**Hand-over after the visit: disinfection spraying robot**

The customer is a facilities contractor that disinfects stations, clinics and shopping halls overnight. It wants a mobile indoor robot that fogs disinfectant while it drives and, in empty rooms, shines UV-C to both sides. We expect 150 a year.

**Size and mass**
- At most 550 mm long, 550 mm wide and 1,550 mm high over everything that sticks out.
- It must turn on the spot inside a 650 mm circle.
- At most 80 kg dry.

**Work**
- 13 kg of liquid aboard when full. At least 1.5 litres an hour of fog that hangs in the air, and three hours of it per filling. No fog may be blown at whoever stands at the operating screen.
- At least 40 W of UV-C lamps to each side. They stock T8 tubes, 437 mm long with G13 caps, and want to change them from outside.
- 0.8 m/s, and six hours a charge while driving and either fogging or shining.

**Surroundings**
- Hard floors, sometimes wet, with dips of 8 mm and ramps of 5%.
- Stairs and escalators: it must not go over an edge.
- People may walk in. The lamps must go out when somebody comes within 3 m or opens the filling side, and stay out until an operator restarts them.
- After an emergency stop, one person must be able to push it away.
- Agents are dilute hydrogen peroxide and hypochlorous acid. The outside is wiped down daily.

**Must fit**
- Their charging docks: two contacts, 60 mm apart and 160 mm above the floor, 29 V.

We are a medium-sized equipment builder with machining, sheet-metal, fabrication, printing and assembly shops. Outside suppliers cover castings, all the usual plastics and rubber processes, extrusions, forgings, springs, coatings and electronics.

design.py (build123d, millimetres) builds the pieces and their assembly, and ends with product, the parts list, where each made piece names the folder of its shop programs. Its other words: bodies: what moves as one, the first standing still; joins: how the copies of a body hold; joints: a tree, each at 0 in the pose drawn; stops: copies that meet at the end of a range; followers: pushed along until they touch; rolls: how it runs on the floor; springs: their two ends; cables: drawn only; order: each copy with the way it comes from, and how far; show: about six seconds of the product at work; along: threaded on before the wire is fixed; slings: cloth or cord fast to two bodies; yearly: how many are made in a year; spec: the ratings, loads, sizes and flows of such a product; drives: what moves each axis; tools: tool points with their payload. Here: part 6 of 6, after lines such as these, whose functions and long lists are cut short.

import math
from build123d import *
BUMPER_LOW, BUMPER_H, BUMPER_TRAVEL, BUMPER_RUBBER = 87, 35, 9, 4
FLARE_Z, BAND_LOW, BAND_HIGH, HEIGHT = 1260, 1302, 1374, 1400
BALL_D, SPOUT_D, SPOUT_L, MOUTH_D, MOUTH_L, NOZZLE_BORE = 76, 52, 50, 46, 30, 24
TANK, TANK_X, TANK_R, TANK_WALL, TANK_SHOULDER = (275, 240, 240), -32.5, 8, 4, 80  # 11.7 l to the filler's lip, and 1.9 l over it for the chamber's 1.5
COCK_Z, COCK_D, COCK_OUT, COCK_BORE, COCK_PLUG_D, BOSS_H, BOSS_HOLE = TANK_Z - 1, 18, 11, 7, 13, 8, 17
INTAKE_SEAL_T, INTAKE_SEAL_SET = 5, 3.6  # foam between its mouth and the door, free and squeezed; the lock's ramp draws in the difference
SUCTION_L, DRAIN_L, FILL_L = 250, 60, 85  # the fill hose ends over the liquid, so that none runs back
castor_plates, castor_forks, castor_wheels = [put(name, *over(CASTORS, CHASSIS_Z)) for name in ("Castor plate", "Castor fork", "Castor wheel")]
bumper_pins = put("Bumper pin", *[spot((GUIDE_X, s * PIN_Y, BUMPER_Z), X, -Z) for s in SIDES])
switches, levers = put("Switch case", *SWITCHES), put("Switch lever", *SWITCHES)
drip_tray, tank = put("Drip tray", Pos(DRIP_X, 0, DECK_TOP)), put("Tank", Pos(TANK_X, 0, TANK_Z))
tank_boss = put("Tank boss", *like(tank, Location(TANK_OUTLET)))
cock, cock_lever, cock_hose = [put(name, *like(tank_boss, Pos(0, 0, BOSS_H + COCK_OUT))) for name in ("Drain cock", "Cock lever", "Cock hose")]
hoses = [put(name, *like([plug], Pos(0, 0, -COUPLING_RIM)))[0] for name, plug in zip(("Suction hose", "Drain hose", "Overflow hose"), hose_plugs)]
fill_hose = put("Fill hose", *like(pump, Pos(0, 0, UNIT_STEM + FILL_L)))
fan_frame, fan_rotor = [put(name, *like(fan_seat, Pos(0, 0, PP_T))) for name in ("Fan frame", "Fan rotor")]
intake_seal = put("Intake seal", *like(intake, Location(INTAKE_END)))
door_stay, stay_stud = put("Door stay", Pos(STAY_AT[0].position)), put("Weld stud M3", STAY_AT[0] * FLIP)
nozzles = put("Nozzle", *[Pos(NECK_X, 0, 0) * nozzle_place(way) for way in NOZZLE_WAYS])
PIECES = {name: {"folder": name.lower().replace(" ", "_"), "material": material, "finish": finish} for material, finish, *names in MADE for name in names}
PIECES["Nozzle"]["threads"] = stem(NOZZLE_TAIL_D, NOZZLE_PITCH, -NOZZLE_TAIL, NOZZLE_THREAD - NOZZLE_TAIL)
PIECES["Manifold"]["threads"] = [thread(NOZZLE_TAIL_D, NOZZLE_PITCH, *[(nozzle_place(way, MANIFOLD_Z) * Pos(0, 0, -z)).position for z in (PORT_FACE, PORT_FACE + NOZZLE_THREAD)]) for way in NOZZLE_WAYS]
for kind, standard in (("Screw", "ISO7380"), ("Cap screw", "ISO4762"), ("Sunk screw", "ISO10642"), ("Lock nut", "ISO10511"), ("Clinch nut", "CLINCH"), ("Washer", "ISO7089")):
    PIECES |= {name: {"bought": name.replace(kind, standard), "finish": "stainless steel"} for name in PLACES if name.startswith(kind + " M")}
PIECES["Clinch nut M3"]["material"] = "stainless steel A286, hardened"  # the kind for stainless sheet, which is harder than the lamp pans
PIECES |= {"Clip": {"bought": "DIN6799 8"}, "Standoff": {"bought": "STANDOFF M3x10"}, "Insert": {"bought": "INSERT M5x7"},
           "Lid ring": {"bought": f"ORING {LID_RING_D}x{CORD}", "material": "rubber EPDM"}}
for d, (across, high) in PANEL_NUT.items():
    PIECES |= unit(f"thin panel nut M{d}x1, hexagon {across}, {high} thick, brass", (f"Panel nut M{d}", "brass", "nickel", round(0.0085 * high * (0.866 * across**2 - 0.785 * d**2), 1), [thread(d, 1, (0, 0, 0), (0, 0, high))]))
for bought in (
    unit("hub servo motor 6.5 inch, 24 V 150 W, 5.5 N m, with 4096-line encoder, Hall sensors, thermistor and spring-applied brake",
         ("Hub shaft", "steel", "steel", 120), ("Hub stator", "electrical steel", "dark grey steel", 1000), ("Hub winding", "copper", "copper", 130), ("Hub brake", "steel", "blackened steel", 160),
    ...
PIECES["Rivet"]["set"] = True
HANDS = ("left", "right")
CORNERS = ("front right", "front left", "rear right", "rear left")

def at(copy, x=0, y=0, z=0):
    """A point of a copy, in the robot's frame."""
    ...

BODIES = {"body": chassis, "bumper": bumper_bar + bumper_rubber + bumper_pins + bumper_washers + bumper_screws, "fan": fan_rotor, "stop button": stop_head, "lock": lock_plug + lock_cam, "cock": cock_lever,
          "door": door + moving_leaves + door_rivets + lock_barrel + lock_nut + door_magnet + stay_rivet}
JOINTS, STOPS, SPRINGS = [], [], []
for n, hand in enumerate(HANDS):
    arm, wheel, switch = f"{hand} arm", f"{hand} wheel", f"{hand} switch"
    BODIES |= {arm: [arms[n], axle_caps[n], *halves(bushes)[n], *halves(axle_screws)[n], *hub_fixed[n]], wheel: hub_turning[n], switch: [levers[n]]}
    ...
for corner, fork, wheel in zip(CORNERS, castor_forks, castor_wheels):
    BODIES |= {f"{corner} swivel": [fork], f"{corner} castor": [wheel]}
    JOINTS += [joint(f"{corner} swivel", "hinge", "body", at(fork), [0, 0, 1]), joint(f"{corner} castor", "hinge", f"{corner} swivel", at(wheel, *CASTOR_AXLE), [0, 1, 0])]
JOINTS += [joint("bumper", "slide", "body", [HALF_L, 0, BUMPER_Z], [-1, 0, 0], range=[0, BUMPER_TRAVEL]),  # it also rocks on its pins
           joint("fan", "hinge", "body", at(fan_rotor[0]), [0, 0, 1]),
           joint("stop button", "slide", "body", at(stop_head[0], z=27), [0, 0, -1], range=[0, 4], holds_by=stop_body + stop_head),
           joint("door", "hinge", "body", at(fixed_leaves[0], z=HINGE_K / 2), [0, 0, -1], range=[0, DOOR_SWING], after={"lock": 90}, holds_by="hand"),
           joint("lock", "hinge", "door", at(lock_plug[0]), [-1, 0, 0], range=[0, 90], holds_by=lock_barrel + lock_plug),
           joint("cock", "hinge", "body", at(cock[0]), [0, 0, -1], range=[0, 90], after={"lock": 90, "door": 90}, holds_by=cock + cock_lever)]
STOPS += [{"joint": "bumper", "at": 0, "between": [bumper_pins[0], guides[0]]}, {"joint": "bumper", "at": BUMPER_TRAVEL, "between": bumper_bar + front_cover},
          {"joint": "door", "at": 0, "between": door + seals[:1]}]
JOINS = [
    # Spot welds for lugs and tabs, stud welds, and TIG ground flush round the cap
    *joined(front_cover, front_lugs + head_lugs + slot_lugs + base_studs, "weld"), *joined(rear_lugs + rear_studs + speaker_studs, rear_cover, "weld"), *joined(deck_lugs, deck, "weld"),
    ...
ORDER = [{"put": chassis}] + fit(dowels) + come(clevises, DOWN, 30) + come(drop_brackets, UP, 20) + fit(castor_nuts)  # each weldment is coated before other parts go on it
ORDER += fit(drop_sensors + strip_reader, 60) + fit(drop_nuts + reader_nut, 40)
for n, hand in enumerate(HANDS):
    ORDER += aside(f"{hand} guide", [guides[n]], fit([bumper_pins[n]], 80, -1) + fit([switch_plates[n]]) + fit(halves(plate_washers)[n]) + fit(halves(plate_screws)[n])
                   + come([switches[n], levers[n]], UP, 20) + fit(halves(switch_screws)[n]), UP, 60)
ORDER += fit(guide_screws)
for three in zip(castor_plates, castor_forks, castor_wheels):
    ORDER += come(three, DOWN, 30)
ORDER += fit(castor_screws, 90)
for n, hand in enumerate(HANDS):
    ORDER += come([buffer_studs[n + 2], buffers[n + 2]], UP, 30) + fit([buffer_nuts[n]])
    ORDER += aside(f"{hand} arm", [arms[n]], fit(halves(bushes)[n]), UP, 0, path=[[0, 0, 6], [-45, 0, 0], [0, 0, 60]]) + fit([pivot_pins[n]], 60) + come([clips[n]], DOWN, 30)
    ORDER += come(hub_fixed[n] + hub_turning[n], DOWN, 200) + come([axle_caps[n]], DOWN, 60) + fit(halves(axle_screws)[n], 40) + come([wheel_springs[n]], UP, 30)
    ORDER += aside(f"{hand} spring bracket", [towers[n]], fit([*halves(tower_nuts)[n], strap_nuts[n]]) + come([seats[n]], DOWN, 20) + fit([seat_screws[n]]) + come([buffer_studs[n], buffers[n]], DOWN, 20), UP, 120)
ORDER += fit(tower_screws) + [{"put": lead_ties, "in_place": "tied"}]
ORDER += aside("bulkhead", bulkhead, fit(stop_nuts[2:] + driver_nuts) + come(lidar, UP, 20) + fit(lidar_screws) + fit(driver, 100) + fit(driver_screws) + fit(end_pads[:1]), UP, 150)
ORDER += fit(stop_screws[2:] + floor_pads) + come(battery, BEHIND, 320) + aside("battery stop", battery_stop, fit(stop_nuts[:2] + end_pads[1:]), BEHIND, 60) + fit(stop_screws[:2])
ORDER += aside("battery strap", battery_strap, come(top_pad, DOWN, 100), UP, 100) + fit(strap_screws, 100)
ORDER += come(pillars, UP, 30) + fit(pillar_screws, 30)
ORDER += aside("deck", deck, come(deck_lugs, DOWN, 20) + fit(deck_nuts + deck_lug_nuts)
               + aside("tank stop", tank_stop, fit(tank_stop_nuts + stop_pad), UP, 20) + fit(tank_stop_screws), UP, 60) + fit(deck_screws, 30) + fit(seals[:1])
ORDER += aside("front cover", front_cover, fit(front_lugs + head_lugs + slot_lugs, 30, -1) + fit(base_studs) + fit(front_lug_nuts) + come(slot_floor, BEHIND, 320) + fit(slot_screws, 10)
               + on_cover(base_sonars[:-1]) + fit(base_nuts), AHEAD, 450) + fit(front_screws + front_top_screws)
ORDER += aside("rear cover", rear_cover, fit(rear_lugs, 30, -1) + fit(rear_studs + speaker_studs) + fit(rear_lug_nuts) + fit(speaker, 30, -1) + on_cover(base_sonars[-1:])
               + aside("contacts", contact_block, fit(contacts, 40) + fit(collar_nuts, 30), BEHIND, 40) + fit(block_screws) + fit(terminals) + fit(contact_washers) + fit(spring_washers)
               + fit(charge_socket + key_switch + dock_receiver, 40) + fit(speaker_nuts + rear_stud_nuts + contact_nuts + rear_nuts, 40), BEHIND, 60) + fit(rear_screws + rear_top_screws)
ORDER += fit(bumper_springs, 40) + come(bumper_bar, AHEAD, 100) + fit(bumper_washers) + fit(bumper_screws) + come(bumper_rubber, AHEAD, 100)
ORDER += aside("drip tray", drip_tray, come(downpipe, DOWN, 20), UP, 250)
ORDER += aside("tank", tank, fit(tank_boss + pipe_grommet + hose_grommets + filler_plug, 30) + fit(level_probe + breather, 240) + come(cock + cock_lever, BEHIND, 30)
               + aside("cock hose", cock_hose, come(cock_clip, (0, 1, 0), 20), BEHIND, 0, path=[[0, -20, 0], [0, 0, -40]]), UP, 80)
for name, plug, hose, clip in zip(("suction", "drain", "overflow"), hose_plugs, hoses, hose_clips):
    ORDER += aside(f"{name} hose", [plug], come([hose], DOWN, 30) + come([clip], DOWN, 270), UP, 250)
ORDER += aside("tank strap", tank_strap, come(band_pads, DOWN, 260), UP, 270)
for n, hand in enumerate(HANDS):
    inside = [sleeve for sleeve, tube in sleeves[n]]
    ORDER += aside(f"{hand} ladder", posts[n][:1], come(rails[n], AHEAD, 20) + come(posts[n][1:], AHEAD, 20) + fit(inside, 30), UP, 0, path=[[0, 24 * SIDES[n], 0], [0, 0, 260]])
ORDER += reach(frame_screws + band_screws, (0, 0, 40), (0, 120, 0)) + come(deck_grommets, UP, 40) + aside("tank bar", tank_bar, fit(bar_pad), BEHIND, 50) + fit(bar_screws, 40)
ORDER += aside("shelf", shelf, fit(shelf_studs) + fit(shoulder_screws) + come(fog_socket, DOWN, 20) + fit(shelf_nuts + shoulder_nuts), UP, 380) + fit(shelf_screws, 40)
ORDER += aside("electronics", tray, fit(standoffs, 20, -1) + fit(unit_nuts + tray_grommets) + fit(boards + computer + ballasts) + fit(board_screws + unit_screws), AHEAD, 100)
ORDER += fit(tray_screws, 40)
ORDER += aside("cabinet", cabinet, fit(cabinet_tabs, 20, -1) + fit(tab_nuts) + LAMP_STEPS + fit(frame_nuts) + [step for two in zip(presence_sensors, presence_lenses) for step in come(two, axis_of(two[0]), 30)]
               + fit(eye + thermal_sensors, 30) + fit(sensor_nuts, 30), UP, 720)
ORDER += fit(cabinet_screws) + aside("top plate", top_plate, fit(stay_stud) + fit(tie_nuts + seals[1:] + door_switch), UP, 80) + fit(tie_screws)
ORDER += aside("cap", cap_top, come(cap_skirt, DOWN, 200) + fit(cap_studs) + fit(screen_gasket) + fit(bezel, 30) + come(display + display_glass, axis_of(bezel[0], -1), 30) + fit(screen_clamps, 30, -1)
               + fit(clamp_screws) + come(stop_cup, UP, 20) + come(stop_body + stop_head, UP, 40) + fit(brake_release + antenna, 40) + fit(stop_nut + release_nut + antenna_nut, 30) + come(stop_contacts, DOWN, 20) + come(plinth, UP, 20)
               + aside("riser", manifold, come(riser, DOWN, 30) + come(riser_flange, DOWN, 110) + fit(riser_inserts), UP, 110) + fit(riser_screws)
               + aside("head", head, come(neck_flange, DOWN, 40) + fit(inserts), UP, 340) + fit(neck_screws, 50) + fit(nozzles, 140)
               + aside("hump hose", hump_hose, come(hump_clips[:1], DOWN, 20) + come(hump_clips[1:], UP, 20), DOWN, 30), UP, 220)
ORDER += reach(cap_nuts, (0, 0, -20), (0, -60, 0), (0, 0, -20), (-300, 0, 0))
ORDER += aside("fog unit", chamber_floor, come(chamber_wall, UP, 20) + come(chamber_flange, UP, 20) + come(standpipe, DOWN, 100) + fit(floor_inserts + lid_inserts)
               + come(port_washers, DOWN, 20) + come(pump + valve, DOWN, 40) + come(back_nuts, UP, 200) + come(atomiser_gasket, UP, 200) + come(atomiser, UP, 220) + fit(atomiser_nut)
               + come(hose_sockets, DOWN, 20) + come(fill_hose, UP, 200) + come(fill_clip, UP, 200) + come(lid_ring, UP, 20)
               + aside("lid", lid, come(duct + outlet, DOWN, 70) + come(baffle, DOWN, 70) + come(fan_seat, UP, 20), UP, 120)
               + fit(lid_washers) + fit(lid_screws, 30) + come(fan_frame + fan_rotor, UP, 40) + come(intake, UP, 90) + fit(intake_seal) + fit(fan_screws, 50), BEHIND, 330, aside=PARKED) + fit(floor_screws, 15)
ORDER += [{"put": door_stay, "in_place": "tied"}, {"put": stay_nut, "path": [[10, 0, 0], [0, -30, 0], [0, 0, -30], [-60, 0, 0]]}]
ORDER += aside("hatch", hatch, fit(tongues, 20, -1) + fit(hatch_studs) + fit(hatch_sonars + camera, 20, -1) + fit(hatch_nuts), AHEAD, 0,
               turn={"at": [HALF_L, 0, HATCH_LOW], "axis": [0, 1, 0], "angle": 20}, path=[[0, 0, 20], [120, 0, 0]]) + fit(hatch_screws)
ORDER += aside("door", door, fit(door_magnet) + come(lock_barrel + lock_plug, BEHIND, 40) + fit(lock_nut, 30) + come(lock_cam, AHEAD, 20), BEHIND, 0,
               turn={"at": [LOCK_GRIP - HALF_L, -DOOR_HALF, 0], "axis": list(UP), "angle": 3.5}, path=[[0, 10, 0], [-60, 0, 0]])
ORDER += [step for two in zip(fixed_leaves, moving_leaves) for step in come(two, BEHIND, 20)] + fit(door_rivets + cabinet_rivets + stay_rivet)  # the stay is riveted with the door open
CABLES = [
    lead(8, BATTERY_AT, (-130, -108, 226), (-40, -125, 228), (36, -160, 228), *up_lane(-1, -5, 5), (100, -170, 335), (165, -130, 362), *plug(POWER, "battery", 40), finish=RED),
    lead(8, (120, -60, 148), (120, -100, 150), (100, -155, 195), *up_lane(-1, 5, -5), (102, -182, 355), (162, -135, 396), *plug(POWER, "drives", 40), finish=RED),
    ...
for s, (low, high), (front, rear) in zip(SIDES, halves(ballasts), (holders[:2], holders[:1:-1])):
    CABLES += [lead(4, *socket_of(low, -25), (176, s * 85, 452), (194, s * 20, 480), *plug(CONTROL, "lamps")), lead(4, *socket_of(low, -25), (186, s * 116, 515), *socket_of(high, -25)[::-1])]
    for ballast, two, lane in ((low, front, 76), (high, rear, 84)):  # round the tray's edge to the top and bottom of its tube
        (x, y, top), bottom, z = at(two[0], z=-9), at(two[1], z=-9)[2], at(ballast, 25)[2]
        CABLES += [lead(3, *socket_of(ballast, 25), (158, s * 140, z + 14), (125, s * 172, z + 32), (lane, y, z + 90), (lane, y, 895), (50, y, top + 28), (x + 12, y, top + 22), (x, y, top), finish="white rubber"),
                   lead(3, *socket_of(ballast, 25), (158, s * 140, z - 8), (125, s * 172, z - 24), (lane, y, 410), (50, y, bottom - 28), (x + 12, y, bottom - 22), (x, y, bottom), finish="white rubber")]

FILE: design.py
product = {
    "name": "Fog and UV-C disinfection robot",
    "yearly": 150,
    "pieces": PIECES,
    "bodies": BODIES,
    "joins": JOINS,
    "joints": JOINTS,
    "stops": STOPS,
    "springs": SPRINGS,
    "slings": [[door_stay[0], "body", "door"]],
    "followers": [{"joint": f"{hand} switch", "between": [lever, pin], "toward": -1} for hand, lever, pin in zip(HANDS, levers, bumper_pins)],
    "rolls": {"along": [1, 0, 0], "wheels": [[f"{hand} wheel", f"Tyre-{n + 1}"] for n, hand in enumerate(HANDS)] + [[f"{corner} castor", wheel] for corner, wheel in zip(CORNERS, castor_wheels)]},
    "drives": [*[{"joint": f"{hand} wheel", "by": [f"Hub stator-{n + 1}", f"Hub rim-{n + 1}"], "rated": 5.5, "peak": 12, "speed": 540, "brake": True} for n, hand in enumerate(HANDS)],
               {"joint": "fan", "by": fan_frame + fan_rotor, "rated": 0.005, "peak": 0.01, "speed": 18000, "brake": False}],
    "tools": [{"on": tank[0], "at": at(tank[0], z=TANK[2] / 2), "payload_kg": 13}],
    "cables": CABLES,
    "order": ORDER,
    "show": [{"move": {"roll": 500, "fan": 1440}, "seconds": 2, "steady": True},
             {"move": {"bumper": BUMPER_TRAVEL}, "seconds": 0.6},
             {"move": {"bumper": 0, "roll": 0, "fan": 2880}, "seconds": 1.6},
             {"light": True, "seconds": 1},
             {"move": {"lock": 90}, "seconds": 0.4},
             {"move": {"door": 100}, "seconds": 1}],
    "spec": {"size": [None, None, HEIGHT], "grams": 71300,
             "volts": 25.6, "watts": 205, "run_hours": 6,  # while it drives and either fogs or shines
             "flows": [{"of": "air", "bar": 0.0004, "in": at(intake_seal[0], z=INTAKE_SEAL_SET), "out": at(nozzles[0], z=SPOUT_L - 5), "bore": 20},
                       {"of": "water", "bar": 0.5, "in": at(hoses[0], z=5 - SUCTION_L), "out": at(fill_hose[0], z=-5), "bore": 3.5},
                       {"of": "water", "bar": 0.02, "in": at(tank_boss[0]), "out": at(cock[0], COCK_D), "open": {"cock": 90}, "shut": {"cock": 0}, "bore": 6}]},
}
